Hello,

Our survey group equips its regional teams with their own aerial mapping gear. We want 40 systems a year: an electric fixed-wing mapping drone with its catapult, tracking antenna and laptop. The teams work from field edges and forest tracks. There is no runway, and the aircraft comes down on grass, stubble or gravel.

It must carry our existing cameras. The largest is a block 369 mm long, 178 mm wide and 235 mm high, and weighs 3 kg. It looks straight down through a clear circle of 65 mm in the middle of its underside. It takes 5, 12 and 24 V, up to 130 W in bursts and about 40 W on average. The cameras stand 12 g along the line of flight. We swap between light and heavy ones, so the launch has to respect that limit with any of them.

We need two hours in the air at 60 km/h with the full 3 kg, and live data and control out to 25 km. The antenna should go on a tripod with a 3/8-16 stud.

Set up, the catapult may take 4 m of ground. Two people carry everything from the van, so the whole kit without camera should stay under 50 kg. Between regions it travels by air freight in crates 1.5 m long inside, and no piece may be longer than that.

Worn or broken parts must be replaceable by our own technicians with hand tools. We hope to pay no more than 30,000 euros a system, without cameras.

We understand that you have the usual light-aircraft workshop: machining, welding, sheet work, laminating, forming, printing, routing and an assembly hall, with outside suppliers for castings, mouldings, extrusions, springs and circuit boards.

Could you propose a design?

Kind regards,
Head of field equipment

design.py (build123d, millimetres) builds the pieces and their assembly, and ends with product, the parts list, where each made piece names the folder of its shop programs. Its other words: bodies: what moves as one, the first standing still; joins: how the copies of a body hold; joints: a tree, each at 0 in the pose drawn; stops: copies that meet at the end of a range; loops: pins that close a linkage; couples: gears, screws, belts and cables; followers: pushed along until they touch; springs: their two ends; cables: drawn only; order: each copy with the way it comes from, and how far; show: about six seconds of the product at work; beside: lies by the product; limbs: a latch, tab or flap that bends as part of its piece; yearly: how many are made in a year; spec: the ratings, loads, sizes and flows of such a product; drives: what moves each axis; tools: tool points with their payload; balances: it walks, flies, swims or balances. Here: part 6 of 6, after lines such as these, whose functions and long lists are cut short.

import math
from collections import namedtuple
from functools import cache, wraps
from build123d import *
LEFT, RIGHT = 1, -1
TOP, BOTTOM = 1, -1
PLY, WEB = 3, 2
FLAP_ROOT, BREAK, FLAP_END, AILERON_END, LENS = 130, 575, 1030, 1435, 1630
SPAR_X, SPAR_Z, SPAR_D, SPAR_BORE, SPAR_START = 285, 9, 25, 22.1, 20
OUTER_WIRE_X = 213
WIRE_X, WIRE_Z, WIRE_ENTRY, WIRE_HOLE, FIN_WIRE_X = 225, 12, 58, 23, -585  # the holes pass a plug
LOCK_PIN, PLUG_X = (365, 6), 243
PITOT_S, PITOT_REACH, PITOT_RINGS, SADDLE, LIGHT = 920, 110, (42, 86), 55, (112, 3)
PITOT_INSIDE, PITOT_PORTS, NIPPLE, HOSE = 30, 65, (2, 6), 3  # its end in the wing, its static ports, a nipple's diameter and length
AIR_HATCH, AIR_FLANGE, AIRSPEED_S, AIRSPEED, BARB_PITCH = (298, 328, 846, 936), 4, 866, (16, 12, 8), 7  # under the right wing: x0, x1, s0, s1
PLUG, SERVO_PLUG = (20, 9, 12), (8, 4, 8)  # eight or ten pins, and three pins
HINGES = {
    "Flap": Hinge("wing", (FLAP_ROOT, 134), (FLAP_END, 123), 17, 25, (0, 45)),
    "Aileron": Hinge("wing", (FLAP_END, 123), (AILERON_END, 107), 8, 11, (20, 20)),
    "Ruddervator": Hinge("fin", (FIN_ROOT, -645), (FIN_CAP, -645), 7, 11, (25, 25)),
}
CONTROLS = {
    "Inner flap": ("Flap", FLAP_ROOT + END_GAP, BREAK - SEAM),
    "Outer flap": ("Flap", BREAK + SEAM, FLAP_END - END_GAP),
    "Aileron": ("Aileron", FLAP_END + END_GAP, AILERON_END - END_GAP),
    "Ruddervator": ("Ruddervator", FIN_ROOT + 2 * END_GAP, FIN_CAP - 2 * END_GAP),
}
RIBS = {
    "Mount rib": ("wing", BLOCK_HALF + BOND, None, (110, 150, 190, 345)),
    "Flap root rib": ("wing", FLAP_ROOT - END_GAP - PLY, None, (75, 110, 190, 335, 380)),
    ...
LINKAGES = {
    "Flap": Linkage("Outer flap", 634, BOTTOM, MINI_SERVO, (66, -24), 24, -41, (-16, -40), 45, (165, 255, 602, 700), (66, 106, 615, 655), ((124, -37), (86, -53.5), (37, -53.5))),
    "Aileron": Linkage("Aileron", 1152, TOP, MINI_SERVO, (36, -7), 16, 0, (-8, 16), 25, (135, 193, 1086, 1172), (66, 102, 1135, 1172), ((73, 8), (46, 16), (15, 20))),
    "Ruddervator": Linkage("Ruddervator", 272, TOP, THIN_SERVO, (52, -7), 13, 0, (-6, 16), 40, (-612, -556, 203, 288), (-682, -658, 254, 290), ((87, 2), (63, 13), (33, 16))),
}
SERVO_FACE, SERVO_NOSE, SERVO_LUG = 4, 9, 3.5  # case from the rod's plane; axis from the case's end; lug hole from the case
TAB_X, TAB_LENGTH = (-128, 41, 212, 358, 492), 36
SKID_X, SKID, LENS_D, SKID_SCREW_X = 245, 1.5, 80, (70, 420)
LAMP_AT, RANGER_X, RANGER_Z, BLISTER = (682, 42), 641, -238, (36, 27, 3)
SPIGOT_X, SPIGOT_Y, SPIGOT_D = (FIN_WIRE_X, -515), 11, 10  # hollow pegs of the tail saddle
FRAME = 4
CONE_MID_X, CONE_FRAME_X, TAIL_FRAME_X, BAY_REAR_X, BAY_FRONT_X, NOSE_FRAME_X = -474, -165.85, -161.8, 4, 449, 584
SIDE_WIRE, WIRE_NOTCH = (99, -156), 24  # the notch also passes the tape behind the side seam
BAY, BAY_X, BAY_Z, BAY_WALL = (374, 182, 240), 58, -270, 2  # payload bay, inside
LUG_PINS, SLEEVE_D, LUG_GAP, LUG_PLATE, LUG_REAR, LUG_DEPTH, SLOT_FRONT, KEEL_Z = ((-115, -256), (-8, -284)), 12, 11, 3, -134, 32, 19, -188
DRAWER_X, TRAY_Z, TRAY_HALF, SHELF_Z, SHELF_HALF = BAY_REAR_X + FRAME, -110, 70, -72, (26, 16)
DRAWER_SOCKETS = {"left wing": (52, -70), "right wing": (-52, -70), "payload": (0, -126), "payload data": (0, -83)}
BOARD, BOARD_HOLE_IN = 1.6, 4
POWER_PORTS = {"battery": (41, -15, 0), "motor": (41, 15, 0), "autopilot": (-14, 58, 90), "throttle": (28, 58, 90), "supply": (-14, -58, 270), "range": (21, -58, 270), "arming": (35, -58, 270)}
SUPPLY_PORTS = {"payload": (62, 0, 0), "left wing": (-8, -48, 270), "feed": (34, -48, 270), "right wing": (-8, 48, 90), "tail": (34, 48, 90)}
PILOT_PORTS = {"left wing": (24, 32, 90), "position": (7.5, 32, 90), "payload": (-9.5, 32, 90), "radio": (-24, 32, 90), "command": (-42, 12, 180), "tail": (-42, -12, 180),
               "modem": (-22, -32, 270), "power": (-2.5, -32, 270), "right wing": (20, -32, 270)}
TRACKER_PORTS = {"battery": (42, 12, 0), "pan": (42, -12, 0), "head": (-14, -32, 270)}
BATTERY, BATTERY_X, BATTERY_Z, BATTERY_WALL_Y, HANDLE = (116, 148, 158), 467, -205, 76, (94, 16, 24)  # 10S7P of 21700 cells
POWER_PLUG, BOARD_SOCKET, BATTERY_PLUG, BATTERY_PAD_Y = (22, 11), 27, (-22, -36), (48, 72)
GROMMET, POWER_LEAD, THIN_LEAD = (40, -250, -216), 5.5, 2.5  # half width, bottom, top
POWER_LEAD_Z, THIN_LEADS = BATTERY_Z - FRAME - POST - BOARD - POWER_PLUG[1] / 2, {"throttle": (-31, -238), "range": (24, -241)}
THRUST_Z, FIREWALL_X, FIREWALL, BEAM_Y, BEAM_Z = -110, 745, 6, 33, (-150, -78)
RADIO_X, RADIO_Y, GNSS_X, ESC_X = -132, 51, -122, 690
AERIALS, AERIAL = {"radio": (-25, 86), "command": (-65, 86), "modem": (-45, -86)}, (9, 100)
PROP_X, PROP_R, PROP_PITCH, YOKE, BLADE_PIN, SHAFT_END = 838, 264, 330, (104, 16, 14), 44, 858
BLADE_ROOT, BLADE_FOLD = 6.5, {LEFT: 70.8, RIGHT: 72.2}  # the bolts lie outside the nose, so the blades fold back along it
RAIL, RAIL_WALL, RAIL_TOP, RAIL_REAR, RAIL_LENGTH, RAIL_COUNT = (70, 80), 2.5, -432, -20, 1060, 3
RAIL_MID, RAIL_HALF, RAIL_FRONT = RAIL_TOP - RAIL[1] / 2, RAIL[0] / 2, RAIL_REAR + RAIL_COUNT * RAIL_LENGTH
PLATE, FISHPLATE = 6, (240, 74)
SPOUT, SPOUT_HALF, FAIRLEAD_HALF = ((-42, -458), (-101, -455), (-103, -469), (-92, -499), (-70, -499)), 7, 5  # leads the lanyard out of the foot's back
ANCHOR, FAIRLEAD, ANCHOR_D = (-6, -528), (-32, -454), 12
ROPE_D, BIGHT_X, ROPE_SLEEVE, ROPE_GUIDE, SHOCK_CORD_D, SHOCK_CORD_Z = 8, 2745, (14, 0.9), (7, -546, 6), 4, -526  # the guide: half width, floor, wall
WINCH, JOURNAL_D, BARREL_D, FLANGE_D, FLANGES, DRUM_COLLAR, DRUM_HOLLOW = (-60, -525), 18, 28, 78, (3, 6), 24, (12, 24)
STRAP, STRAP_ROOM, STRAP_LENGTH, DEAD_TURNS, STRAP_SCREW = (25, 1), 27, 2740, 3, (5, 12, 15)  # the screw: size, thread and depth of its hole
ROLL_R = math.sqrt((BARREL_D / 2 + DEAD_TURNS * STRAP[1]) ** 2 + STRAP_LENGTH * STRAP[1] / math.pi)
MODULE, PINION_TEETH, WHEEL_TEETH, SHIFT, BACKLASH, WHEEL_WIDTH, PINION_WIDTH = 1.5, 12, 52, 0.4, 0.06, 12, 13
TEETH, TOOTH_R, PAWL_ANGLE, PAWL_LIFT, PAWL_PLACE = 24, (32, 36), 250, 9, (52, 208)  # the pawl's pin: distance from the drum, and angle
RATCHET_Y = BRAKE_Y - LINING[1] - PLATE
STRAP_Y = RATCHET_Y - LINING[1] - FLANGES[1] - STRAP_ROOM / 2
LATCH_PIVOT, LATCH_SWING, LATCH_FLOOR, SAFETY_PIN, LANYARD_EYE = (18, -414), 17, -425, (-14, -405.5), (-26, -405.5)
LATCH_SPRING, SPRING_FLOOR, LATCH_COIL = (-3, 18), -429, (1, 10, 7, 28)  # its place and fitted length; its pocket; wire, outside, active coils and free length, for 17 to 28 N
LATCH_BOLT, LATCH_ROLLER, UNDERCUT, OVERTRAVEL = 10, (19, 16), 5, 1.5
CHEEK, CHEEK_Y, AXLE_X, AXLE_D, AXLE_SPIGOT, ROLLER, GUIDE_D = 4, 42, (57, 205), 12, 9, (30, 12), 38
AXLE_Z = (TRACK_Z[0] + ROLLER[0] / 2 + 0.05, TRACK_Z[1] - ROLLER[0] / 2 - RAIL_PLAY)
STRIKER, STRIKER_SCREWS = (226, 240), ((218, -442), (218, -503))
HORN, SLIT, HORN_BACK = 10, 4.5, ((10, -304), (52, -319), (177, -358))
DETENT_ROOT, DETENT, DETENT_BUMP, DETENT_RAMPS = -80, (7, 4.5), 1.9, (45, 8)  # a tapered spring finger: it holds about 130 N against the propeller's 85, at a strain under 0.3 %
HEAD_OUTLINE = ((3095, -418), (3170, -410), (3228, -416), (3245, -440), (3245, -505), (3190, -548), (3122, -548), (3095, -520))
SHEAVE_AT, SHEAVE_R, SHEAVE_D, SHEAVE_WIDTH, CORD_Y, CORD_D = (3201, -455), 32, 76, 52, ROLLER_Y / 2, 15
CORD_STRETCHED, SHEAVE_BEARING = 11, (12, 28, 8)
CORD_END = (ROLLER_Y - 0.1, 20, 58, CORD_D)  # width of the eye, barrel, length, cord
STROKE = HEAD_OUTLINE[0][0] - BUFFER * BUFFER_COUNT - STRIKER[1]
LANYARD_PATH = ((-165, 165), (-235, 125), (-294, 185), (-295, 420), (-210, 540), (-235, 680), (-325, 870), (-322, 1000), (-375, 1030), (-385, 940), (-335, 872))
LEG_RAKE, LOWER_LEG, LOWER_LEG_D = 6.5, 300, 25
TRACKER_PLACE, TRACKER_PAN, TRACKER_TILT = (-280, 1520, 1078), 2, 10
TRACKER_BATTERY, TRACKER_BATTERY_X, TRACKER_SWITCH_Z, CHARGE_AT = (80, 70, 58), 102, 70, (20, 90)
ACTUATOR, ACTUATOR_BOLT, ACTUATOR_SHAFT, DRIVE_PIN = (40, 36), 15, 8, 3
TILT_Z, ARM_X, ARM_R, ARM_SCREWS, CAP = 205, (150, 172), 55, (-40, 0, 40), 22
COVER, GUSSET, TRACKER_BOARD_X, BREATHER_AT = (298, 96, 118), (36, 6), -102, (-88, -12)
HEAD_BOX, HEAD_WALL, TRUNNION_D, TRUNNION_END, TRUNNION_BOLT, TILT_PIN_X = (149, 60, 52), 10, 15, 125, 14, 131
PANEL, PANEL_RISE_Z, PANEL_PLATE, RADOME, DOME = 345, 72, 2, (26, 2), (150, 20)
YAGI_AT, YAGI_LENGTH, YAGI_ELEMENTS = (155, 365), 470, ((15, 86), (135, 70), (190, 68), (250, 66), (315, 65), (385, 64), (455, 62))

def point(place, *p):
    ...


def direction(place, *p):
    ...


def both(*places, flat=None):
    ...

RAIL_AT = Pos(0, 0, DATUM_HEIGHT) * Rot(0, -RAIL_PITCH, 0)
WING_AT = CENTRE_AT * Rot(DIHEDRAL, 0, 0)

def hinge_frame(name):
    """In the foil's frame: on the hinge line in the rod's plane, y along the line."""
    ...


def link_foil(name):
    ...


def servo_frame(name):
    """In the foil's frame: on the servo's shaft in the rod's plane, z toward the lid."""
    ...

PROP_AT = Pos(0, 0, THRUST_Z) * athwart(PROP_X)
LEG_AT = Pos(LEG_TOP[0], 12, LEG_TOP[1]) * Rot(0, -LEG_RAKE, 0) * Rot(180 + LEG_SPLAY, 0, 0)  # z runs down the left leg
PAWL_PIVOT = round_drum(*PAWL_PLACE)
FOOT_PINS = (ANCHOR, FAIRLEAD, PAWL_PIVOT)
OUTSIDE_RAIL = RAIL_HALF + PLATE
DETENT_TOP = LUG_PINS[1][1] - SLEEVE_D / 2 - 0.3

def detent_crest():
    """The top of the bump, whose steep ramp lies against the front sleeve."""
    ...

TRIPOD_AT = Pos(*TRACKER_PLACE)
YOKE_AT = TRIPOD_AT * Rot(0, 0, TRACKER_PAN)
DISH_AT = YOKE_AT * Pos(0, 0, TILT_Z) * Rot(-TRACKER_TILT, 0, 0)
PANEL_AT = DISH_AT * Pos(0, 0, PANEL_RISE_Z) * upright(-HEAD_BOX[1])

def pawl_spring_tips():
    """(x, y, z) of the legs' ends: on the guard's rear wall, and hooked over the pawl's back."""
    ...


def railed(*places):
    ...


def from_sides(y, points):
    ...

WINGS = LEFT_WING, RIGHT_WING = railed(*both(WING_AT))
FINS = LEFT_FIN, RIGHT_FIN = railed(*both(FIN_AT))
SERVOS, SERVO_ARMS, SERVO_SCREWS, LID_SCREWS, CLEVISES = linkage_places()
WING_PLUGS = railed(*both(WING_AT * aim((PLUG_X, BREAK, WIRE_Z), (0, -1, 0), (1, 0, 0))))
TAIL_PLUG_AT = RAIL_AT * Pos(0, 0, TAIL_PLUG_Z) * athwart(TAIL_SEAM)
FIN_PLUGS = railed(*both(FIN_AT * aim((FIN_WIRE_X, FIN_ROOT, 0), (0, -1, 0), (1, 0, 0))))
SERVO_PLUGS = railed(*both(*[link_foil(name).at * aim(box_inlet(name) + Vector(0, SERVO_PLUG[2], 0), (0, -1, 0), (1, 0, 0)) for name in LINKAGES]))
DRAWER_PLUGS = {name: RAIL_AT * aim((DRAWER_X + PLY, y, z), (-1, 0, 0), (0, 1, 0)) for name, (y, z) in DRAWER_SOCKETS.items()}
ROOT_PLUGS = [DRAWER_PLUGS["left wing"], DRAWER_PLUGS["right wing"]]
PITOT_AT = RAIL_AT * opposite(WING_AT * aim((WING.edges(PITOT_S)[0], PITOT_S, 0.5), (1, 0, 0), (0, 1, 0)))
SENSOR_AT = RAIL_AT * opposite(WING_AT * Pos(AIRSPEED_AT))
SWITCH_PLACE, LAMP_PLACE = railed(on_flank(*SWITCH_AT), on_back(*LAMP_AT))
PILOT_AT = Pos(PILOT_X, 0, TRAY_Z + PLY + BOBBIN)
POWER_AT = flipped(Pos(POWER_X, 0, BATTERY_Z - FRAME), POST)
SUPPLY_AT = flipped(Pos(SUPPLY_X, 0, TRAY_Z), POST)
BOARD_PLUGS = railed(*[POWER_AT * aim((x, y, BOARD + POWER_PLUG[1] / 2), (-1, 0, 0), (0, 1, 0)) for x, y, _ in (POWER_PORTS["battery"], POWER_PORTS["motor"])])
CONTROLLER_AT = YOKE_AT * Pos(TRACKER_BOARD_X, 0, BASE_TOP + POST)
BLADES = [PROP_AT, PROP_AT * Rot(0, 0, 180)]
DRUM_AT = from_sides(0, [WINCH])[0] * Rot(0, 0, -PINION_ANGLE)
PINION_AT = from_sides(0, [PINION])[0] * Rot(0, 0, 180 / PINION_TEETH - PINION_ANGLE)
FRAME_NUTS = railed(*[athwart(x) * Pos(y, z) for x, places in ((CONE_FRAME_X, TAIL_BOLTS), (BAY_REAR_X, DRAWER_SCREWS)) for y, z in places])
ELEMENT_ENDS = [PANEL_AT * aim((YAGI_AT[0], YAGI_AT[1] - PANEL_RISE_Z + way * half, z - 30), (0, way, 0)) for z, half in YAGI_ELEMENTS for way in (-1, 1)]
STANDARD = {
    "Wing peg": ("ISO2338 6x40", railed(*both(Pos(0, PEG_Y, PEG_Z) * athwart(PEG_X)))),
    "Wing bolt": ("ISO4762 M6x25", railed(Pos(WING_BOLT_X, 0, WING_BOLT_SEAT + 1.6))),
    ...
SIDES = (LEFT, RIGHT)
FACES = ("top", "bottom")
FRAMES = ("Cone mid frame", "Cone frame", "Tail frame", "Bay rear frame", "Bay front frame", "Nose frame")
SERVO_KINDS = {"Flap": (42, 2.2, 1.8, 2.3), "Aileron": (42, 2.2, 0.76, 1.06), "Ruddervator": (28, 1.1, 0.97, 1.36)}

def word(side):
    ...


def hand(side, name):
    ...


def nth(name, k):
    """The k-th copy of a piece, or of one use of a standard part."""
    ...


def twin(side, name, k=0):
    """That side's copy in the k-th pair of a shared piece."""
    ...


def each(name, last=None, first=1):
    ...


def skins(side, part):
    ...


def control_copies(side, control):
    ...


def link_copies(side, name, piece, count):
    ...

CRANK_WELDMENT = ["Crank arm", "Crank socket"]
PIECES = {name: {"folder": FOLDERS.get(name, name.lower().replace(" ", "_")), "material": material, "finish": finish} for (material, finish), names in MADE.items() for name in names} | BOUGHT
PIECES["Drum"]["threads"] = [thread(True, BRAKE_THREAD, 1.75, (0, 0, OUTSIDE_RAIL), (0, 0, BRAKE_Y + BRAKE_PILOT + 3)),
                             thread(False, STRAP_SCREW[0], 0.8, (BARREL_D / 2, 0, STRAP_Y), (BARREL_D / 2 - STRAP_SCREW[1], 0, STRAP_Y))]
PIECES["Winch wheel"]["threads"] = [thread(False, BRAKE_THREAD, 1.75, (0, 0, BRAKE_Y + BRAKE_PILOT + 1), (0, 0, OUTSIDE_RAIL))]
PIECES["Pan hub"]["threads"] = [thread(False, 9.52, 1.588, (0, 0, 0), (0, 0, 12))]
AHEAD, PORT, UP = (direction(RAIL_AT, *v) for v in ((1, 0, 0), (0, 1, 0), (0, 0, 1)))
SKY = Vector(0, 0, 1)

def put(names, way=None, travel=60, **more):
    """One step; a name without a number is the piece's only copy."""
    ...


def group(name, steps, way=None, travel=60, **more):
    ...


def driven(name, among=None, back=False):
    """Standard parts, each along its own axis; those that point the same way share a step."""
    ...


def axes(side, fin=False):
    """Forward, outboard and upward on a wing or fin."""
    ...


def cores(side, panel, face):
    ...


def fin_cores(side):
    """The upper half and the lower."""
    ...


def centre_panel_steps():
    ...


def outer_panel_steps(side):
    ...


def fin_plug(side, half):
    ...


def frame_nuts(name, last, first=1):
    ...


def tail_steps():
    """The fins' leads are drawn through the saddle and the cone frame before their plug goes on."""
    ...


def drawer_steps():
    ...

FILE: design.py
def fuselage_steps():
    """The inner structure is slid together along x, tenon into slot."""
    steps = put("Bay rear frame") + frame_nuts("drawer nuts", 6, 5) + put(each("Bay lug", 2), AHEAD, 20) + put(each("Longeron", 4), AHEAD, 20) + put("Bay front frame", AHEAD, 20) + put(each("Bay lug", 4, 3), -AHEAD, 20) + driven("Container insert")
    keel = put("Lug plate-1") + put(each("Lug sleeve", 2), -PORT, 20) + put("Lug plate-2", -PORT, 20) + driven("Lug bolt") + driven("Lug nut") + by_side("Keel")
    steps += put(each("Wing beam", 2), -AHEAD, 70) + group("wing nut", put("Wing nut block") + driven("Wing bolt insert"), AHEAD, 30)
    steps += put("Keel deck", -AHEAD, 20) + put(each("Aerial", len(AERIALS)), UP, 20) + group("keel", keel, -AHEAD, 20) + put("Tail frame", -AHEAD, 20)
    steps += put("Peg plate", AHEAD, 20) + put("Rear hatch post", AHEAD, 20) + put("Battery tray", AHEAD, 20) + put(each("Battery wall", 2), AHEAD, 150) + put(each("Battery pad", 2), AHEAD, 150)
    power = put("Power board") + put(each("Board socket", 2), -UP, 20)
    steps += put("Nose frame", AHEAD, 20) + put(["Grommet", "Battery socket", "Front hatch post"], AHEAD, 20) + put(each("Board post", 4), -UP, 120) + group("power board", power, -UP, 120) + driven("Power board screw")
    steps += put(each("Board plug", 2), path=[list(AHEAD * 12), list(UP * -90)])
    steps += put(each("Motor beam", 2), AHEAD, 20) + put("Controller shelf", AHEAD, 180) + put("Firewall", AHEAD, 20) + put("Motor controller", -UP)
    steps += group("motor", put(["Motor stator", "Motor rotor"]) + put("Motor mount", -AHEAD, 20) + driven("Motor screw"), AHEAD, 20) + driven("Mount bolt") + driven("Mount nut")
    steps += driven("Hatch insert") + group("nose", put("Nose") + put("Range finder", UP, 120), AHEAD, 360)
    for side in SIDES:
        tabs = [twin(side, "Belly tab", k) for k in range(len(TAB_X))]
        steps += group(f"{word(side)} side", put(hand(side, "flank")) + put([*tabs, hand(side, "side tape")], -PORT * side, 130), PORT * side, 130)
    steps += group("deck", put("Deck") + put("Arming switch", direction(SWITCH_PLACE, 0, 0, 1), 25), UP, 200) + [step for side in SIDES for name in ("deck seal", "nose seal") for step in put(hand(side, name), path=[list(PORT * side * -20), list(UP * 50)])]
    steps += group("cowl", put("Cowl") + put("Armed lamp", direction(LAMP_PLACE, 0, 0, 1), 25), AHEAD, 240)
    blades = put("Propeller yoke") + put("Propeller blade-1", PORT, 30) + put("Propeller blade-2", -PORT, 30) + driven("Blade bolt") + driven("Blade nut")
    steps += driven("Cowl screw") + group("propeller", blades, AHEAD, 40) + driven("Propeller nut") + put("Spinner", AHEAD) + driven("Spinner screw")
    return steps + put("Battery", UP, 220) + put("Battery strap", in_place="tied") + put("Battery plug", -AHEAD, 15)


def aircraft_steps():
    """Tail and drawer are screwed from the empty payload bay."""
    from_bay = lambda name, reach: put(each(name), path=[list(AHEAD * reach), list(UP * -400)])
    steps = fuselage_steps() + group("tail", tail_steps(), -AHEAD) + from_bay("Frame screw", 260) + put("Seam cover", UP, 20) + driven("Tail screw")
    steps += group("drawer", drawer_steps(), path=[list(AHEAD * 200), list(UP * -300)]) + from_bay("Drawer screw", 90)
    container = put("Container floor") + put(each("Runner", 2), -UP, 20) + put(each("Container end", 2), UP, 20) + by_side("Container side")
    steps += group("container", container, -UP, 300) + driven("Container screw")
    belly = put("Belly") + put("Window bezel", UP, 200) + put("Sensor window", -UP, 20) + put("Crash pad", UP, 200) + put("Skid", -UP, 30) + driven("Skid washer") + driven("Skid screw") + driven("Skid nut")
    steps += group("belly", belly, -UP, 200) + put("Breakaway shim", UP, 30) + put(each("Side seal", 2), UP, 30) + put(["Rear seal", "Front seal"], UP, 30)
    steps += put(each("Root plug", 2), path=[list(AHEAD * 10), list(UP * 100)])
    steps += group("centre panel", centre_panel_steps(), path=[list(AHEAD * -14), list(UP * 120)]) + driven("Wing washer") + driven("Wing bolt") + put("Hatch", UP) + driven("Hatch screw")
    for side in SIDES:
        steps += group(f"{word(side)} outer panel", outer_panel_steps(side), axes(side)[1], 230)
    return steps + driven("Panel screw")


def by_side(name, travel=30, last=2, first=1):
    return put(each(name, last, first)[::2], PORT, travel) + put(each(name, last, first)[1::2], -PORT, travel)


def carriage_steps():
    left, right = lambda name, count: each(name, count)[::2], lambda name, count: each(name, count)[1::2]
    on_axles = [right("Guide washer", 8), right("Roller", 8), ["Roller spacer-2", "Cord end-2", *each("Long roller spacer", 2)], ["Latch roller", "Cord end-1"], ["Roller spacer-1"], left("Roller", 8), left("Guide washer", 8)]
    steps = put("Cheek-2") + put(each("Roller axle", 4), PORT, 10) + [step for names in on_axles for step in put(names, PORT, 95)]
    steps += put(each("Cross bar", 2), PORT, 170) + put(right("Inner spacer", 4), PORT, 160) + put("Launch horn", PORT, 120) + put(left("Inner spacer", 4), PORT, 110) + put("Cheek-1", PORT, 70)
    steps += driven("Axle washer") + driven("Axle screw") + put("Striker", AHEAD) + driven("Striker screw")
    steps += group("cradle saddle", put("Cradle saddle") + put("Saddle liner", UP, 40), UP, 20) + driven("Stay screw") + by_side("Outer spacer", 70, 4) + put("Cross bar-3", PORT, 130) + by_side("Truss")
    return steps + driven("Cross bar screw") + by_side("Cradle bumper") + put(each("Cradle pad", 2), UP, 90)


def drum_steps():
    steps = put("Drum") + driven("Strap screw") + put("Winch strap", in_place="wound")
    return steps + [step for name in ("Brake lining-1", "Ratchet wheel", "Brake lining-2") for step in put(name, PORT, 35)]


def foot_plate(side):
    steps = put(twin(side, "Foot plate")) + put([twin(side, "Drum bush"), twin(side, "Pinion bush")], -PORT * side, 20)
    return group(f"{word(side)} foot plate", steps, PORT * side, 40)


def foot_steps():
    """The winch is stacked onto the right foot plate, and the left one closes it."""
    screws = lambda side: driven("End plate screw", each("End plate screw", 10)[side == RIGHT::2]) + driven("Anchor screw", each("Anchor screw")[side == RIGHT::2])
    steps = foot_plate(RIGHT) + put(each("Anchor pin", len(FOOT_PINS)), PORT, 80) + screws(RIGHT) + group("guard", put("Foot guard") + put("Fairlead", UP, 30), PORT, 80) + group("drum", drum_steps(), PORT, 90)
    steps += [step for name in ("Pawl", "Pawl spacer", "Pawl spring", "Winch wheel") for step in put(name, PORT, 35)] + put("Pinion", PORT, 90)
    return steps + foot_plate(LEFT) + screws(LEFT) + put("Sole", -SKY, 50) + driven("Through bolt", each("Through bolt", 2)) + driven("Through nut", each("Through nut", 2))


def rail_steps(k):
    tracks = each("Track", 4 * k + 4, 4 * k + 1)
    return put(f"Rail-{k + 1}") + put(tracks[:2], UP, 20) + put(tracks[2:], -UP, 20)


def catapult_steps():
    joint = lambda k, way: each("Fishplate screw", 20 * k + 10 * way + 10, 20 * k + 10 * way + 1)
    steps = rail_steps(0) + put(each("Nut plate", 2), -AHEAD, 70) + foot_steps() + put("Latch block", UP) + put("Latch spring", UP)
    for k in range(RAIL_COUNT - 1):
        steps += put(each("Fishplate", 2 * k + 2, 2 * k + 1), AHEAD, 130) + driven("Fishplate screw", joint(k, 0)) + group(f"section {k + 2}", rail_steps(k + 1), AHEAD, 130) + driven("Fishplate screw", joint(k, 1))
    steps += group("carriage", carriage_steps(), AHEAD, RAIL_FRONT) + put("Latch", path=[list(UP * 14), list(AHEAD * -130)]) + driven("Latch bolt") + driven("Latch nut") + put("Safety pin", -PORT, 100)
    steps += put("Buffer-2", AHEAD, 130) + put("Buffer-1", AHEAD, 110) + put(each("Nut plate", 4, 3), AHEAD, 70) + by_side("Head plate") + driven("End plate screw", each("End plate screw", 20, 11))
    sheave = put("Sheave") + put("Sheave axle", PORT, 80) + [step for k, side in enumerate(SIDES, 1) for step in put([f"Sheave inner ring-{k}", f"Sheave outer ring-{k}"], PORT * side, 30)] + by_side("Sheave spacer")
    steps += group("sheave", sheave, AHEAD, 120) + driven("Sheave screw") + put("Leg block", -UP, 90) + driven("Through bolt", each("Through bolt", 4, 3)) + driven("Through nut", each("Through nut", 4, 3))
    for side, at in zip(SIDES, railed(*both(LEG_AT))):
        for name, travel in (("Leg", 70), ("Leg clamp", 40), ("Lower leg", LOWER_LEG), ("Leg foot", 40)):
            steps += put(twin(side, name), direction(at, 0, 0, 1), travel)
    return steps + driven("Foot bolt") + driven("Foot nut") + put("Leg tie", -AHEAD, 20) + driven("Leg bolt") + driven("Leg nut")


def tracker_steps():
    right, front = direction(YOKE_AT, 1, 0, 0), direction(PANEL_AT, 0, 0, 1)
    bearing = lambda name, k, way, travel=20: put([f"{name} inner ring-{k}", f"{name} outer ring-{k}"], way, travel)
    head = put("Head box") + bearing("Tilt", 1, -right) + bearing("Tilt", 2, right) + put(["Actuator-2", "Actuator shaft-2"], path=[list(right * -20), list(front * 100)]) + driven("Actuator screw", each("Actuator screw", 4, 3))
    head += put("Left tracker arm", -right, 20) + put("Right tracker arm", right, 20) + put("Trunnion-1", -right) + put("Trunnion-2", right) + driven("Trunnion screw") + driven("Tilt pin")
    head += put("Left arm cap", -right, 20) + put("Right arm cap", right, 20) + driven("Cap screw") + group("panel", put("Antenna plate") + put("Patch antenna", front, 20) + put(["Ground radio", "Ground command radio"], -front, 30), front)
    head += driven("Antenna screw") + put(["Yagi", "Feed box", "Boom cap", *each("Element cap", len(ELEMENT_ENDS))], direction(PANEL_AT, 0, 1, 0), 90) + driven("Yagi bolt") + driven("Yagi nut")
    head += group("radome", put("Radome") + put(each("Radome block", 4), -front, 30), front) + driven("Radome screw")
    # A sleeve through the housing backs the lower bearing's inner ring while the hub is pressed in. The upper bearing is then pressed on both its rings.
    base = put("Pan housing") + bearing("Pan", 1, -SKY) + put("Tracker base", -SKY, 20) + driven("Housing screw") + put("Pan hub", -SKY, 70) + bearing("Pan", 2, SKY, 30) + put("Circlip", SKY, 20)
    base += put("Breather", -SKY, 20) + put(each("Board post", 8, 5), SKY, 20) + put("Tracker board", SKY, 20) + driven("Controller screw")
    base += group("pan drive", put("Pan bridge") + put(["Actuator-1", "Actuator shaft-1"], SKY, 30) + driven("Actuator screw", each("Actuator screw", 2)), SKY) + driven("Bridge screw") + driven("Pan pin")
    base += put("Tracker battery", SKY) + put("Tracker strap", in_place="tied") + group("cover", put("Tracker cover") + put(["Tracker switch", "Charging socket"], direction(YOKE_AT, 0, 1, 0), 25), SKY, 100)
    base += driven("Cover screw") + group("antenna", head, SKY, 100) + driven("Arm screw")
    return put(["Tripod", "Tripod collar"]) + group("tracker head", base, SKY, 30)


CLIMB = 400
STAKES = ["Stake-1", *each("Ground peg", 2)]
LAPTOP_COPIES = [f"Laptop {part}-1" for part in ("base", "keys", "lid", "screen")]
ORDER = catapult_steps() + group("aircraft", aircraft_steps(), path=[list(AHEAD * 30), list(UP * 120)]) + group("tracker", tracker_steps(), SKY, 100) + put(LAPTOP_COPIES, SKY, 100) + put(STAKES, SKY, 40)
CRANK_STEPS = put("Crank arm") + put("Crank socket", -PORT, 20) + put("Crank grip", PORT, 20)
ORDER += group("crank", CRANK_STEPS, SKY, 40)


# ---- What moves as one
def named(steps):
    return [copy for step in steps for copy in (named(step["steps"]) if "group" in step else step["put"]) if copy[0] != "@"]


def label(side, name):
    return f"{word(side)} {name}".lower()


BODIES = {
    "ground": [],
    "safety pin": ["Safety pin-1"],
    "latch": ["Latch-1"],
    "winch": named(drum_steps()) + ["Winch wheel-1"],
    "pinion": ["Pinion-1"],
    "pawl": ["Pawl-1"],
    "sheave": ["Sheave-1", *each("Sheave outer ring", 2)],
    "carriage": named(carriage_steps()),
    "propeller": ["Motor rotor-1", "Propeller yoke-1", "Propeller nut-1", "Spinner-1", "Spinner screw-1", *each("Blade bolt"), *each("Blade nut")],
    **{label(side, "blade"): [twin(side, "Propeller blade")] for side in SIDES},
    **{label(side, control): control_copies(side, control) for control in CONTROLS for side in SIDES},
    **{label(side, f"{name} arm"): [twin(side, f"{name} servo arm")] for name in LINKAGES for side in SIDES},
    **{label(side, f"{name} rod"): [twin(side, f"{name} rod"), *[copy for piece in ("Clevis", "Clevis pin", "Lock nut") for copy in link_copies(side, name, piece, 2)]] for name in LINKAGES for side in SIDES},
    "antenna": ["Head box-1", "Actuator-2", "Antenna plate-1", "Patch antenna-1", "Ground radio-1", "Ground command radio-1", "Radome-1", "Yagi-1", "Feed box-1", "Boom cap-1", *each("Tilt outer ring", 2),
                *each("Actuator screw", 4, 3), *each("Antenna screw"), *each("Element cap", len(ELEMENT_ENDS)), *each("Radome block", 4), *each("Radome screw"), *each("Yagi bolt"), *each("Yagi nut")],
}
ON_TRIPOD = ["Tripod-1", "Tripod collar-1", "Pan hub-1", "Circlip-1", "Actuator shaft-1", "Pan pin-1", *each("Pan inner ring", 2)]
BODIES["airframe"] = [copy for copy in named(aircraft_steps()) if not any(copy in body for body in BODIES.values())]
BODIES["tracker yoke"] = [copy for copy in named(tracker_steps()) if copy not in BODIES["antenna"] + ON_TRIPOD]


def joined(how, one, *others):
    return [[put(one)[0]["put"][0], other, how] for other in put(others)[0]["put"]]

def side_joins(side):
    glued = lambda one, *others: joined("glue", one, *others)
    own, shared = lambda name: hand(side, name), lambda *names: [twin(side, name) for name in names]
    inside = {"centre": [*shared("Mount rib", "Flap root rib", "Mid rib", "Centre rear spar"), own("end rib"), "Spar block", "Bolt block"],
              "outer": [*shared("Flap rib", "Aileron rib", "Tip rib", "Flap rear spar", "Aileron rear spar"), *map(own, ("root rib", "flap servo box", "aileron servo box", "tip lens"))],
              "fin": [*shared("Fin root rib", "Fin rib", "Fin outer rib", "Fin rear spar", "Fin tip"), own("ruddervator servo box")],
              **{control: [copy for copy in control_copies(side, control)[2:] if "pin" not in copy] for control in CONTROLS}}
    joins = [join for part, pieces in inside.items() for skin in skins(side, part) for join in glued(skin, *pieces)]
    for panel in ("centre", "outer", "fin"):
        joins += glued(own(f"{panel} nose tape"), *skins(side, panel)) + [join for face, skin in zip(FACES, skins(side, panel)) for core in cores(side, panel, face) for join in glued(skin, core)]
    joins += glued(*fin_cores(side)) + [join for core, skin in zip(fin_cores(side), skins(side, "fin")) for join in glued(core, skin, *shared("Fin spar", "Fin outer rib", "Fin rear spar"))]
    for name in LINKAGES:
        socket = link_copies(side, name, "Servo socket", 1)[0]
        joins += glued(own(f"{name} servo box"), socket) + joined("press", socket, *link_copies(side, name, "Servo plug", 1))
    joins += glued("Tail saddle", fin_plug(side, "socket")) + glued(*shared("Fin root rib"), fin_plug(side, "plug")) + joined("press", *shared("Root socket", "Root plug"))
    joins += glued(own("side tape"), own("flank"), "Deck") + glued(own("tail cone"), "Upper cone tape", "Lower cone tape") + glued(own("deck seal"), "Deck") + glued(own("nose seal"), "Nose")
    joins += glued(*shared("Wing beam"), "Tail frame", "Bay rear frame", "Deck", "Wing nut block")
    joins += glued(own("centre top skin"), own("trailing cap")) + glued(own("outer top skin"), own("probe fairing"))
    for control, panel in zip(CONTROLS, ("centre", "outer", "outer", "fin")):
        joins += glued(own(f"{control} hinge tape"), skins(side, panel)[0], skins(side, control)[0])
    joins += glued(*shared("Centre spar tube", "Mount rib", "Flap root rib", "Mid rib"), "Spar block", "Dihedral brace", own("end rib")) + glued(own("end rib"), *shared("Wing socket"))
    joins += glued(*shared("Outer spar tube", "Flap rib", "Aileron rib", "Wing joiner"), own("root rib")) + glued(own("root rib"), *shared("Wing plug", "Panel pin")) + joined("press", own("root rib"), *shared("Panel insert"))
    joins += glued(*shared("Tip spar", "Flap rib", "Aileron rib", "Tip rib")) + glued(*shared("Keel", "Lug plate"), "Keel deck", "Tail frame", "Bay rear frame")
    joins += glued(*shared("Fin spar", "Fin root rib", "Fin rib", "Fin outer rib")) + glued(*shared("Flap pin", "Outer flap first rib")) + glued(own("tip lens"), *shared("Navigation light"))
    joins += [[clevis, pin, "press"] for name in LINKAGES for clevis, pin in zip(link_copies(side, name, "Clevis", 2), link_copies(side, name, "Clevis pin", 2))]
    tabs = [twin(side, "Belly tab", k) for k in range(len(TAB_X))]
    joins += glued(own("flank"), *FRAMES[2:5], "Keel deck", "Nose", *tabs) + joined("snap", "Belly", *tabs) + glued(own("tail cone"), *FRAMES[:2], "Stern cap", "Tail saddle")
    joins += glued(twin(side, "Battery wall"), "Battery tray", *FRAMES[4:]) + glued(twin(side, "Motor beam"), "Nose frame", "Firewall", "Controller shelf") + glued(*shared("Container side"), "Container floor", *each("Container end", 2))
    joins += glued(*shared("Truss", "Cradle bumper", "Cradle pad")) + glued(*shared("Head plate"), "Buffer")
    return joins + joined("clamp", *shared("Leg clamp", "Leg", "Lower leg")) + joined("press", *shared("Foot plate", "Drum bush", "Pinion bush"))


GLUED = {
    "Spar block": each("Wing peg"),
    "Deck": ["Bay rear frame", "Bay front frame", "Nose", *each("Side seal", 2), "Rear seal", "Arming switch"],
    "Front seal": each("Side seal", 2),
    "Bay rear frame": [*each("Longeron", 4), *each("Bay lug", 2), *each("Frame nut", 6, 5), "Keel deck"],
    "Bay front frame": [*each("Longeron", 4), *each("Bay lug", 4, 3), "Battery tray", "Peg plate", "Rear hatch post", *each("Battery pad", 2)],
    "Keel deck": ["Tail frame", *each("Aerial", len(AERIALS))],
    "Cone frame": ["Tail plug", "Tail tongue", *each("Tail peg"), *each("Frame nut", 4)],
    "Nose frame": ["Nose", "Battery tray", "Controller shelf", "Front hatch post", "Grommet", "Battery socket"],
    "Drawer front": ["Avionics tray", "Receiver shelf", *each("Root socket", 2), "Payload socket", "Payload data socket"],
    "Avionics tray": ["Radio", "Cellular modem", "Command radio", *each("Board post", 12, 9)],
    "Receiver shelf": ["Position receiver", "Tail socket"],
    "Battery tray": each("Board post", 4),
    "Controller shelf": ["Motor controller", "Firewall"],
    "Nose": ["Range finder"],
    "Cowl": ["Armed lamp"],
    "Belly": ["Window bezel", "Crash pad"],
    "Window bezel": ["Sensor window"],
    "Container floor": [*each("Runner", 2), *each("Container end", 2)],
    "Right probe fairing": ["Pitot probe"],
    "Right outer bottom skin": ["Air hatch frame"],
    "Air hatch": ["Airspeed sensor"],
    "Cradle saddle": ["Saddle liner"],
    **{f"Rail-{k + 1}": each("Track", 4 * k + 4, 4 * k + 1) for k in range(RAIL_COUNT)},
    "Buffer-1": ["Buffer-2"],
    "Tracker cover": ["Tracker switch", "Charging socket"],
    "Tracker base": ["Breather", *each("Board post", 8, 5)],
    "Antenna plate": ["Patch antenna", "Ground radio", "Ground command radio"],
    "Radome": each("Radome block", 4),
    "Head box": each("Tilt outer ring", 2),
}
PRESSED = {
    "Battery socket": ["Battery plug"],
    **{f"Board socket-{k}": [f"Board plug-{k}"] for k in (1, 2)},
    "Wing nut block": ["Wing bolt insert"],
    "Tail tongue": each("Tail insert"),
    "Rear hatch post": [nth("Hatch insert", 1)],
    "Front hatch post": [nth("Hatch insert", 2)],
    **{f"Bay lug-{k}": [nth("Container insert", k)] for k in range(1, 5)},
    **{f"Frame nut-{k}": [nth("Frame insert", k)] for k in range(1, len(FRAME_NUTS) + 1)},
    "Sheave": each("Sheave outer ring", 2),
    "Sheave axle": each("Sheave inner ring", 2),
    "Pan hub": [*each("Pan inner ring", 2), "Pan pin"],
    "Tilt pin": ["Trunnion-2"],
    "Pan housing": each("Pan outer ring", 2),
    **{f"Trunnion-{k}": [f"Tilt inner ring-{k}"] for k in (1, 2)},
}
JOINS = side_joins(LEFT) + side_joins(RIGHT) + joined("tie", "Battery strap", "Battery", "Battery tray") + joined("tie", "Tracker strap", "Tracker battery", "Tracker base") + joined("snap", "Circlip", "Pan hub")
JOINS += joined("linked", "Roller axle-2", *each("Cord end", 2)) + joined("tie", "Winch strap", "Drum") + joined("weld", *CRANK_WELDMENT) + joined("solder", "Power board", *each("Board socket", 2))
JOINS += [join for how, table in (("glue", GLUED), ("press", PRESSED)) for one, others in table.items() for join in joined(how, one, *others)]


def joint(name, on, moves, place, axis, kind="hinge", **more):
    return {"name": name, "type": kind, "on": on, "moves": moves, "at": list(place.position), "axis": list(direction(place, *axis)), **more}


DETENT_SWING = round(math.degrees((DETENT_BUMP + 0.1) / (detent_crest()[0] - DETENT_ROOT)), 1)
DETENT_LIMB = {"name": "hold-back", "of": "Launch horn-1", "box": [[DETENT_ROOT, DETENT_TOP - DETENT[0] - 1, -1], [SLOT_FRONT, detent_crest()[1] + 0.5, HORN + 1]],
               "at": list(point(RAIL_AT, DETENT_ROOT, 0, DETENT_TOP - DETENT[0] / 2)), "axis": list(PORT), "range": [0, DETENT_SWING]}
JOINTS = [
    joint("safety pin", "ground", "safety pin", from_sides(OUTSIDE_RAIL, [SAFETY_PIN])[1], (0, 0, 1), "slide", range=[0, 95], loose=True),
    joint("latch", "ground", "latch", from_sides(0, [LATCH_PIVOT])[0], (0, 0, -1), range=[0, LATCH_SWING], after={"safety pin": 95}),
    joint("winch", "ground", "winch", DRUM_AT, (0, 0, -1), holds_by=["Pawl-1", "Ratchet wheel-1"]),
    joint("crank", "ground", "pinion", PINION_AT, (0, 0, 1)),
    joint("pawl", "ground", "pawl", from_sides(RATCHET_Y + PLATE / 2, [PAWL_PIVOT])[0], (0, 0, 1), range=[0, PAWL_LIFT]),
    joint("sheave", "ground", "sheave", from_sides(0, [SHEAVE_AT])[0], (0, 0, 1)),
    joint("launch", "ground", "carriage", RAIL_AT * Pos(sum(AXLE_X) / 2, 0, RAIL_MID), (1, 0, 0), "slide", range=[-OVERTRAVEL, STROKE], after={"safety pin": 95, "latch": LATCH_SWING}, holds_by=["Latch-1", "Latch roller-1"]),
    joint("take-off", "carriage", "airframe", RAIL_AT * Pos(SKID_X, 0, BAY_Z), (1, 0, 0), "slide", range=[0, CLIMB], after={"hold-back": DETENT_SWING}, holds_by=["Launch horn-1", "Lug sleeve-2"], comes_out=True),
    joint("propeller", "airframe", "propeller", RAIL_AT * PROP_AT, (0, 0, 1)),
    *[joint(label(side, "blade"), "propeller", label(side, "blade"), RAIL_AT * at * Pos(BLADE_PIN, 0, 0), (0, 1, 0), range=[0, BLADE_FOLD[side]], holds_by="load") for side, at in zip(SIDES, BLADES)],
    joint("pan", "ground", "tracker yoke", TRIPOD_AT, (0, 0, 1)),
    joint("tilt", "tracker yoke", "antenna", DISH_AT, (-1, 0, 0), range=[-TRACKER_TILT, 90 - TRACKER_TILT]),
]
DRIVES = [
    {"joint": "propeller", "by": ["Motor stator-1", "Motor rotor-1"], "rated": 2, "peak": 3, "speed": 5700 * 6},
    {"joint": "pan", "by": ["Actuator shaft-1", "Actuator-1"], "rated": 4, "peak": 8, "speed": 60},
    {"joint": "tilt", "by": ["Actuator shaft-2", "Actuator-2"], "rated": 4, "peak": 8, "speed": 30},
]
LOOPS = []
for side in SIDES:
    for control, (name, _, _) in CONTROLS.items():
        hinge_at, (up, down) = railed(*both(link_foil(name).at * hinge_frame(name)))[side == RIGHT], HINGES[name].travel
        moves = label(side, control)
        JOINTS.append(joint(moves, "airframe", moves, hinge_at, (0, -1, 0), flexes=hand(side, f"{control} hinge tape"), **({"range": [-up, down]} if control != "Inner flap" else {})))
    for k, (name, link) in enumerate(LINKAGES.items()):
        arm, pushrod, (near, far) = label(side, f"{name} arm"), label(side, f"{name} rod"), CLEVISES[k][side == RIGHT::2]
        JOINTS += [joint(arm, "airframe", arm, SERVO_ARMS[k][side == RIGHT], (0, 1, 0)), joint(pushrod, arm, pushrod, near, (0, 1, 0))]
        LOOPS.append({"between": [pushrod, label(side, link.control)], "at": list(far.position), "axis": list(direction(far, 0, 1, 0))})
        _, torque, least, most = SERVO_KINDS[name]
        rated, peak, speed = round(0.6 * torque * least, 2), round(torque * least, 2), round(545 / most)
        DRIVES.append({"joint": label(side, link.control), "by": [twin(side, f"{name} servo"), twin(side, f"{name} servo arm")], "rated": rated, "peak": peak, "speed": speed})
    LOOPS.append({"between": [label(side, "outer flap"), label(side, "inner flap")], "at": list(STANDARD["Flap pin"][1][side == RIGHT].position), "axis": list(direction(railed(*both(WING_AT * hinge_frame("Flap")))[side == RIGHT], 0, 1, 0))})


def route(at, *rows, side=LEFT, body="airframe"):
    """Points (x, y, z) in a frame, each with its direction if it has one."""
    turn = lambda x, y, z: (x, side * y, z)
    return [(body, point(at, *turn(*row[:3])), direction(at, *turn(*row[3:])) if row[3:] else None) for row in rows]


def port(at, ports, name, across_mouth=0, body="airframe"):
    """Leaving a board's socket."""
    x, y, angle = ports[name]
    return route(at * Pos(x, y, BOARD + 4) * Rot(0, 0, angle), (0, across_mouth, 0, 1, 0, 0), body=body)


def cable(d, finish, stops, end=()):
    """end: the socket that it runs into."""
    stops = stops + [(body, at, -way) for body, at, way in end]
    ways = [(stops[k + 1][1] - at).normalized() + (at - stops[k - 1][1]).normalized() if way is None else way for k, (_, at, way) in enumerate(stops)]
    return [{"d": d, "finish": finish, "through": [[body, list(at), list(way.normalized())] for (body, at, _), way in zip(stops, ways)]}]


def back_of(plug, socket, dx=0, size=PLUG):
    """Leaving the back of a plug, or of its socket."""
    return route(plug, (dx, 0, size[2] + 1, 0, 0, 1) if socket else (dx, 0, -size[2], 0, 0, -1))


def servo_lead(side, name):
    """Three cores, from their plug into the servo's case."""
    at, case = (FINS if name == "Ruddervator" else WINGS)[side == RIGHT], LINKAGES[name].case
    end = point(servo_frame(name), case[0] - SERVO_NOSE - 5 * (name != "Flap"), -SERVO_FACE - case[1] * (1 if LINKAGES[name].out == TOP else 0.2), 0)
    return back_of(servo_plug(side, name), False, size=SERVO_PLUG) + route(at, (*end, -1 * (name == "Flap"), 1, 0), side=side)


def servo_plug(side, name):
    return SERVO_PLUGS[2 * list(LINKAGES).index(name) + (side == RIGHT)]


def wing_cables(side):
    wing, hull = lambda *rows: route(WINGS[side == RIGHT], *rows, side=side), lambda *rows: route(RAIL_AT, *rows, side=side)
    ribs = lambda *names, x=WIRE_X, z=WIRE_Z: wing(*[(x, RIBS[name][1] + PLY / 2, z, 0, 1, 0) for name in names])
    from_plug = lambda dx: back_of(WING_PLUGS[side == RIGHT], False, dx)
    socket = lambda name: back_of(servo_plug(side, name), True, size=SERVO_PLUG)
    past_box = lambda z: wing((259, 602, z, 0.25, 1, 0), (262, 700, z, 0, 1, 0))
    tip_hole, (y, z), fin_root = RIBS["Tip rib"][3][0], DRAWER_SOCKETS["left wing"], FIN_PLUGS[side == RIGHT]
    # The wing's harness, 6 mm thick over its braided sleeve, lies in a loop over the container, so that the wing lifts 200 mm while its plug is worked.
    harness = back_of(ROOT_PLUGS[side == RIGHT], False) + hull((43, y, z + 19, 0, 0, 1), (63, y - 4, -30.5, 1, -0.2, 0), (310, 24, -30.5, 1, 0, 0), (330, 44, -30.5, 0, 1, 0), (310, 64, -30.5, -1, 0, 0), (252, 60, -29.5, -1, 0, 0))
    harness += wing((WIRE_X, WIRE_ENTRY, -9, 0, 0.1, 1), (WIRE_X, 82, WIRE_Z, 0, 1, 0)) + ribs("Flap root rib", "Mid rib")
    light = from_plug(8) + past_box(WIRE_Z + 4) + wing((238, 750, 22)) + ribs("Flap rib", "Aileron rib", x=OUTER_WIRE_X, z=WIRE_Z + 4) + wing((206, 1175, 12), (tip_hole, AILERON_END + 2.5, 8, 0, 1, 0), (LIGHT[0], LENS - 15, LIGHT[1], 0, 1, 0))
    tail = back_of(TAIL_PLUG_AT, False, 3 * side) + hull((CONE_MID_X + 2, 3, -48), (FIN_WIRE_X + 16, 9, -28), (FIN_WIRE_X, SPIGOT_Y, -4, 0, 0, 1))
    cables = cable(6, "black rubber", harness, back_of(WING_PLUGS[side == RIGHT], True)) + cable(1.6, "red rubber", light)
    cables += cable(3, "black rubber", from_plug(-6), socket("Flap")) + cable(3, "black rubber", from_plug(8) + past_box(WIRE_Z - 2) + ribs("Flap rib", "Aileron rib", x=OUTER_WIRE_X, z=WIRE_Z - 2), socket("Aileron"))
    cables += cable(3, "black rubber", tail, back_of(fin_root, True, size=SERVO_PLUG)) + cable(3, "black rubber", back_of(fin_root, False, size=SERVO_PLUG), socket("Ruddervator"))
    return cables + [lead for name in LINKAGES for lead in cable(3, "black rubber", servo_lead(side, name))]


def drawer_cables():
    """The aerials' leads and the two from the power board have slack for the drawer to come out."""
    hull, lead = lambda *rows, side=LEFT: route(RAIL_AT, *rows, side=side), lambda *a, d=3: cable(d, "black rubber", *a)
    pilot, supply = lambda name: port(RAIL_AT * PILOT_AT, PILOT_PORTS, name), lambda name: port(RAIL_AT * SUPPLY_AT, SUPPLY_PORTS, name)
    socket, tail = lambda name, dx=0: back_of(DRAWER_PLUGS[name], True, dx), lambda dx: back_of(TAIL_PLUG_AT, True, dx)
    floor, front, (wire_y, wire_z) = TRAY_Z + PLY, RADIO_X + 26, SIDE_WIRE
    aerial = lambda name: hull((AERIALS[name][0] - AERIAL[0] / 2, AERIALS[name][1], KEEL_Z + 12, 1, 0, 0))
    cables = []
    for side in SIDES:
        wing = label(side, "wing")
        cables += lead(pilot(wing), socket(wing, -4 * side)) + lead(supply(wing) + hull((-86, 63, -124, 1, 0, 0), (-50, 62, -122, 1, 0, 0.1), (-28, 60, -98, 0.2, 0, 1), side=side), socket(wing, 4 * side))
    cables += lead(pilot("tail") + hull((-112, -3, -81)), tail(3)) + lead(supply("tail") + hull((-60, -63, -108, 0, 0, 1), (-76, -54, -84), (-112, -16, -78)), tail(-4))
    cables += lead(supply("payload"), socket("payload"), d=4) + lead(pilot("payload") + hull((-45, 45, -87, 1, 0, 0.3), (-32, 30, -83, 0, -1, 0)), socket("payload data", 4))
    cables += lead(hull((RADIO_X + 22, 4, floor + 13, 1, 0, 0.5), (-80, 0, -83, 1, 0, 0)), socket("payload data", -4))
    cables += lead(pilot("position") + hull((-46, 47, -78, -0.4, 0, 1), (-68, 32, -63), (GNSS_X + 25, 12, SHELF_Z + PLY + 7, -1, -0.3, 0)))
    cables += lead(pilot("radio") + hull((-84, 44, -87, -1, 0, 0.3), (RADIO_X + 17, 23, floor + 18, -0.6, -0.6, -0.5)))
    cables += lead(pilot("command") + hull((-99, 24, -95, 0, 1, -0.1), (front, 46, floor + 7, -0.7, 0.7, 0))) + lead(pilot("modem") + hull((front, -RADIO_Y, floor + 5, -1, 0, 0)))
    cables += lead(hull((RADIO_X, 24, floor + 18, 0.3, 0.6, 0.7), (-100, 62, -82), (-72, 75, -110), (-54, 77, -158)) + aerial("radio"), d=2)
    cables += lead(hull((RADIO_X, RADIO_Y + 15, floor + 6, 0, 1, 0), (-126, 80, -118), (-110, 84, -160)) + aerial("command"), d=2)
    cables += lead(hull((RADIO_X, -RADIO_Y - 17, floor + 5, 0, -1, 0), (-128, -80, -118), (-104, -84, -166)) + aerial("modem"), d=2)
    for side, name, loop, end in ((RIGHT, "autopilot", ((-108, 90, -126, 0, -0.2, 1), (-86, 78, -97, 1, -0.3, 0.1), (-66, 66, -93)), pilot("power")), (LEFT, "supply", ((-104, 83, -146, 0, -0.8, 0.6), (-80, 69, -130, 1, -0.15, 0.15)), supply("feed"))):
        along_bay = hull((480, 88, -196, -0.2, 0.15, 1), (BAY_FRONT_X + 2, wire_y, wire_z, -1, 0, 0), (BAY_REAR_X + 2, wire_y, wire_z, -1, 0, 0), (-80, wire_y - 2, wire_z + 2, -1, 0, 0), *loop, side=side)
        cables += lead(port(RAIL_AT * POWER_AT, POWER_PORTS, name) + along_bay, end, d=5)
    return cables


def hull_cables():
    hull, power = lambda *rows: route(RAIL_AT, *rows), lambda name: port(RAIL_AT * POWER_AT, POWER_PORTS, name)
    wing, heavy = lambda *rows: route(RIGHT_WING, *rows, side=RIGHT), lambda k, dy: back_of(BOARD_PLUGS[k], False, -dy)
    thin = lambda name: hull((NOSE_FRAME_X - 1, *THIN_LEADS[name], 1, 0, 0), (NOSE_FRAME_X + FRAME, *THIN_LEADS[name], 1, 0, 0))
    (plug_y, plug_z), wall = BATTERY_PLUG, NOSE_FRAME_X + FRAME
    esc_z, (wire_y, wire_z), rib_s = BEAM_Z[0] - 11, SIDE_WIRE, RIBS["Flap rib"][1] + PLY
    cables = []
    for dy, finish in ((POWER_LEAD, "red rubber"), (-POWER_LEAD, "black rubber")):
        cables += cable(POWER_LEAD, finish, hull((NOSE_FRAME_X - 42, plug_y + dy, BATTERY_Z + BATTERY[2], 1, 0, 0.8), (NOSE_FRAME_X - 12, plug_y + dy, plug_z, 1, 0, 0)))
        cables += cable(POWER_LEAD, finish, hull((NOSE_FRAME_X + 13, plug_y + dy, plug_z, 1, 0, 0), (NOSE_FRAME_X + 38, plug_y + 4 + dy, -62, 0, 0.2, -1), (NOSE_FRAME_X + 26, dy, -128, 0, 0, -1), (NOSE_FRAME_X + 26, dy, -152, 0, 0, -1),
                                                 (NOSE_FRAME_X + 27, 15 + dy, -201, 0, 0, -1), (wall, 15 + dy, POWER_LEAD_Z, -1, 0, 0)), heavy(0, dy))
        cables += cable(POWER_LEAD, finish, heavy(1, dy) + hull((wall, dy - 15, POWER_LEAD_Z, 1, 0, 0), (NOSE_FRAME_X + 32, dy - 17, -195, 0.3, 0, 1), (ESC_X - 40, dy - 10, esc_z, 1, 0, 0)))
    for y, finish in ((-7, "red rubber"), (0, "yellow rubber"), (7, "black rubber")):
        cables += cable(POWER_LEAD, finish, hull((ESC_X + 40, y, esc_z, 1, 0, 0), (FIREWALL_X + 1, y, esc_z + 1), (FIREWALL_X + 14, y, -148, 0, 0, 1), (FIREWALL_X + 14, y, THRUST_Z - 24.5, 0, 0, 1)))
    cables += cable(THIN_LEAD, "black rubber", power("throttle") + hull((538, -71, -226, 1, 0, 0), (562, -48, -235)) + thin("throttle") + hull((622, -32, -200), (ESC_X - 30, -22, esc_z, 0.6, 1, 0.3)))
    cables += cable(THIN_LEAD, "black rubber", power("range") + hull((532, 72, -230, 1, 0, -0.3), (558, 42, -240)) + thin("range") + hull((620, 14, -212, 1, 0, 0.4), (RANGER_X, 10, RANGER_Z + 16, 0, 0, -1)))
    along_bay = hull(*[(x + FRAME / 2, wire_y, wire_z + 7, -1, 0, 0) for x in (BAY_FRONT_X, BAY_REAR_X)])
    cables += cable(THIN_LEAD, "black rubber", power("arming") + hull((528, 78, -214), (500, 88, -176)) + along_bay + hull((-40, 92, -112), (-64, 64, -64)) + route(SWITCH_PLACE, (0, 0, -18, 0, 0, 1)))
    cables += cable(THIN_LEAD, "black rubber", hull((ESC_X - 20, 15, esc_z - 11, 0, 0, -1), (670, 34, -188, 0, 1, 0), (669, 48, -165, 0, 0, 1), (668, 44, -85)) + route(LAMP_PLACE, (0, 0, -14, 0, 0, 1)))
    lead = wing((PLUG_X + 7, BREAK + 12, WIRE_Z + 2, 0, 1, 0), (264, 603, 20), (SPAR_X, 640, 25, 1, 1, 0), (325, rib_s - 20, 10, 0, 1, 0), (325, rib_s + 4, 9, 0, 1, 0), (306, 832, 6), (324, 852, 9))
    cables += cable(2, "black rubber", lead + route(SENSOR_AT, (0, 0, AIRSPEED[2], 0, 0, -1)))
    for way, loop in ((1, ((302, 890, 0), (302, 914, 1))), (-1, ((308, 893, 3), (308, 912, 1)))):  # the total pressure's hose, then the static one
        barb = route(SENSOR_AT, (-way * BARB_PITCH / 2, -AIRSPEED[1] / 2 - NIPPLE[1], AIRSPEED[2] / 2, 0, -1, 0))
        cables += cable(HOSE, "clear", barb + wing(*loop) + route(PITOT_AT, (way * HOSE / 2, 0, -PITOT_INSIDE - NIPPLE[1], 0, 0, 1)))
    return cables


def tracker_cables():
    yoke, dish = lambda *rows: route(YOKE_AT, *rows, body="tracker yoke"), lambda *rows: route(DISH_AT, *rows, body="antenna")
    panel, board = lambda *rows: route(PANEL_AT, *rows, body="antenna"), lambda *a: port(CONTROLLER_AT, TRACKER_PORTS, *a, body="tracker yoke")
    x, duct = ARM_X[0] + 10, COVER[2] - 22
    pack, switch_y = TRACKER_BATTERY_X - TRACKER_BATTERY[0] / 2, COVER[1] / 2 - 15
    cables = cable(2.5, "red rubber", yoke((pack, 28, 62, -1, 0, 0), (6, switch_y, TRACKER_SWITCH_Z, -1, 0, 0)))
    cables += cable(2.5, "red rubber", yoke((-6, switch_y, TRACKER_SWITCH_Z, -1, 0, 0), (-52, 29, 56)), board("battery", 2))
    cables += cable(2.5, "black rubber", yoke((pack, 28, 50, -1, 0, 0), (-25, 30, 50, -1, 0, 0), (-52, 24, 51)), board("battery", -2))
    cables += cable(3, "black rubber", yoke((CHARGE_AT[0] + 6, switch_y, CHARGE_AT[1], 1, 0, 0), (pack, 26, 82, 1, 0, 0)))
    cables += cable(3, "black rubber", board("pan") + yoke((-57, -26, 62, 0, 0, 1), (-44, -10, 96), (-ACTUATOR[0] / 2, 0, 100, 1, 0, 0)))
    cables += cable(3, "black rubber", board("head") + yoke((-116, -42, 64, 0, 0, 1), (-128, -16, duct - 4), (-ARM_X[0], 0, duct, -1, 0, 0), (-x, 0, duct + 14, 0, 0, 1), (-x, 0, TILT_Z - 50, 0, 0, 1), (-ARM_X[1], 0, TILT_Z - 33, -1, 0, 0.6),
                                                          (-ARM_X[1] - 14, 0, TILT_Z - 12, 0, 0, 1), (-ARM_X[1] - 3, 0, TILT_Z, 1, 0, 0), (-TRUNNION_END, 0, TILT_Z, 1, 0, 0)) + panel((-95, -PANEL_RISE_Z, -12, 1, 0, 0)))
    cables += cable(3, "black rubber", panel((-25, -PANEL_RISE_Z - 16, -12, 1, 0, 0)) + dish((TRUNNION_END - 6 - ACTUATOR[1], 0, 0, 1, 0, 0)))
    cables += cable(2.5, "black rubber", panel((-25, -PANEL_RISE_Z, -14, 1, 0, 0), (0, -PANEL_RISE_Z, PANEL_PLATE, 0, 0, 1)))
    cables += cable(3, "black rubber", panel((-25, 16 - PANEL_RISE_Z, -12, 1, 0, 0), (17, 14 - PANEL_RISE_Z, -7, 1, 0, 0)))
    boom = YAGI_AT[1] - PANEL_RISE_Z
    return cables + cable(2.5, "white rubber", panel((40, 21 - PANEL_RISE_Z, -6, 0, 1, 0), (40, -20, -4, 0, 1, 0), (YAGI_AT[0] - 13, 150, -5, 0, 1, 0), (YAGI_AT[0] - 13, boom - 28, 30, 0, 1, 0.3)))


def launch_cables():
    rail, (x, z), top = lambda *rows, side=LEFT: route(RAIL_AT, *rows, side=side, body="ground"), SHEAVE_AT, SHEAVE_AT[1] + SHEAVE_R - (CORD_D - CORD_STRETCHED) / 2
    shackle = (RAIL_REAR + 90, STRAP_Y, 2 * z - top, -1, 0, 0)
    cords = [cord for side in SIDES for cord in cable(CORD_STRETCHED, "#d9782d rubber", route(RAIL_AT, (AXLE_X[1] + CORD_END[2] - 6, CORD_Y, AXLE_Z[0], 1, 0, 0), side=side, body="carriage") + rail(
        (x, CORD_Y, top, 1, 0, 0), (x + top - z, CORD_Y, z, 0, 0, -1), (x, CORD_Y, 2 * z - top, -1, 0, 0), (shackle[0], 5 + side * STRAP_Y, *shackle[2:]), side=side))]
    cords += cable(STRAP[1], "black rubber", rail(shackle, (WINCH[0], STRAP_Y, WINCH[1] + ROLL_R, -1, 0, 0)))
    (anchor_x, anchor_z), wrap, strand = ANCHOR, (ANCHOR_D + ROPE_D) / 2, (ROPE_SLEEVE[0] + ROPE_D) / 2
    for way in (TOP, BOTTOM):
        past_axles = [(axle, 0, AXLE_Z[1] + way * strand, 1, 0, 0) for axle in (AXLE_X[0], STRIKER[1])]
        cords += cable(ROPE_D, "black rubber", rail((anchor_x - wrap, 0, anchor_z, 0, 0, way), (anchor_x, 0, anchor_z + way * wrap, 1, 0, 0), *past_axles,
                                                    (BIGHT_X, 0, SHOCK_CORD_Z + way * ROPE_D, 1, 0, 0), (BIGHT_X + ROPE_D, 0, SHOCK_CORD_Z, 0, 0, -way)))
    cords += cable(SHOCK_CORD_D, "black rubber", rail(*[(end, 0, SHOCK_CORD_Z, 1, 0, 0) for end in (BIGHT_X + ROPE_D, HEAD_OUTLINE[0][0])]))
    lanyard = route(RAIL_AT, (LANYARD_EYE[0] - 3, 0, LANYARD_EYE[1] - 8, 0, 0, -1), body="latch")
    lanyard += rail((FAIRLEAD[0] + 11, 0, FAIRLEAD[1], 0, 0, -1), (FAIRLEAD[0], 0, FAIRLEAD[1] - 11, -1, 0, 0), (SPOUT[2][0], 0, FAIRLEAD[1] - 9.5, -1, 0, 0))
    floor = [(x, y, 3) for x, y in LANYARD_PATH]
    return cords + cable(6, "#8c1622 rubber", lanyard + route(Pos(), (-115, 65, 75), *floor[:-1], (*floor[-1], 0.5, -1, 0), body="ground"))

# Power board:
#   36 V 55 A: arming transistors, motor controller, motor. The arming switch turns these transistors on; off, it cuts the motor. The armed lamp lies across the controller's supply.
#   5 V 3 A: autopilot, position receiver, modem, command radio, airspeed sensor, range finder, navigation lights (150 ohm each).
#   12 V 3 A: data and video radio, arming switch.  36 V, fused at 15 A: the supply board.
#   A shunt counts the pack's charge for the autopilot, which heads home once 360 Wh are left.
# Supply board, where each rail has a fuse and a current-limited converter of its own:
#   3 x 7.4 V 5 A: left wing, right wing, tail. Each bears its two servos at stall (2 x 2.5 A) through 10 A contacts; the autopilot only sends their signals.
#   5 V 3 A, 12 V 3 A and 24 V 4 A: the payload alone, so that its fault reaches nothing that flies the aircraft.
# Sensor buses: compass, airspeed sensor and range finder each have an I2C bus of their own with 2k2 pull-ups. The longest, to the right wing, has 1.5 m and rises in 0.3 us.
#   The wing plugs carry a signal ground apart from the servos' return, and no bus goes into the left wing.
# Payload data socket: trigger, exposure event, time pulse and a serial port from the autopilot; Ethernet from the data and video radio.
# Links: 2.4 GHz from that radio to the tracker's patch antenna; 868 MHz from the command radio to the Yagi and its own radio; 3G.
# Tracker: 22 V 4 A from its own battery, through its switch, to the tracker board, which feeds both actuators, both ground radios and its own 5 V.
#   A TVS array clamps the actuators' RS-485 bus at each of its two sockets.
CABLES = hull_cables() + drawer_cables() + wing_cables(LEFT) + wing_cables(RIGHT) + tracker_cables() + launch_cables()


def controls(flaps, roll, pitch):
    return {label(side, control): angle for side in SIDES for control, angle in (("outer flap", flaps), ("aileron", side * roll), ("ruddervator", pitch))}


product = {
    "name": "Delair DT26 mapping drone with catapult and tracking antenna",
    "yearly": 40,
    "pieces": PIECES,
    "bodies": BODIES,
    "joins": JOINS,
    "joints": JOINTS,
    "loops": LOOPS,
    "stops": [
        {"joint": "launch", "at": -OVERTRAVEL, "between": ["Roller-1", "Latch block-1"]},
        {"joint": "launch", "at": STROKE, "between": ["Striker-1", "Buffer-2"]},
        {"joint": "latch", "at": 0, "between": ["Latch-1", "Latch block-1"]},
        {"joint": "latch", "at": LATCH_SWING, "between": ["Latch-1", "Latch block-1"]},
        *[{"joint": label(side, "blade"), "at": angle, "between": [twin(side, "Propeller blade"), stop]} for side in SIDES for angle, stop in ((0, "Propeller yoke-1"), (BLADE_FOLD[side], "Cowl-1"))],
    ],
    "couples": [{"follows": "winch", "drive": "crank", "ratio": PINION_TEETH / WHEEL_TEETH, "between": ["Winch wheel-1", "Pinion-1"]}],
    "followers": [{"joint": "pawl", "between": ["Pawl-1", "Ratchet wheel-1"], "toward": -1}],
    "limbs": [DETENT_LIMB],
    "springs": [
        {"copy": "Latch spring-1", **{end: [body, list(point(RAIL_AT, LATCH_SPRING[0], 0, SPRING_FLOOR + z))] for end, body, z in (("from", "ground", 0), ("to", "latch", LATCH_SPRING[1]))}},
        {"copy": "Pawl spring-1", **{end: [body, list(point(RAIL_AT, *tip))] for end, body, tip in zip(("from", "to"), ("ground", "pawl"), pawl_spring_tips())}},
    ],
    "drives": DRIVES,
    "tools": [{"on": "Container floor-1", "at": list(point(RAIL_AT, SKID_X, 0, BAY_Z + BAY[2] / 2)), "payload_kg": 3}],
    "balances": True,
    "cables": CABLES,
    "order": ORDER,
    "beside": LAPTOP_COPIES[:1] + STAKES + named(CRANK_STEPS),
    "show": [
        {"move": {**controls(45, 20, 25), "pan": 50, "tilt": 40, "crank": 390}, "seconds": 1},
        {"move": {**controls(20, -20, -25), "pan": 20, "tilt": 0, "safety pin": 95}, "seconds": 1},
        {"move": {**controls(10, 0, -8), "propeller": 720, "latch": LATCH_SWING}, "seconds": 1},
        {"move": {"launch": STROKE, "sheave": 5040, "propeller": 2880, "pan": 60}, "seconds": 2},
        {"move": {"hold-back": DETENT_SWING, "propeller": 3000}, "seconds": 0.1},
        {"move": {"take-off": CLIMB, "propeller": 3960, "pan": 70, "tilt": 15}, "seconds": 1},
    ],
    # 15.5 kg of aircraft without payload; catapult (15 kg), tracker (7 kg) and laptop (3.5 kg) are estimates.
    "spec": {"grams": 41000, "volts": 36, "watts": 2000, "loads": [{"joint": "launch", "newtons": 1840}, {"joint": "winch", "newton_metres": 62}]},
}
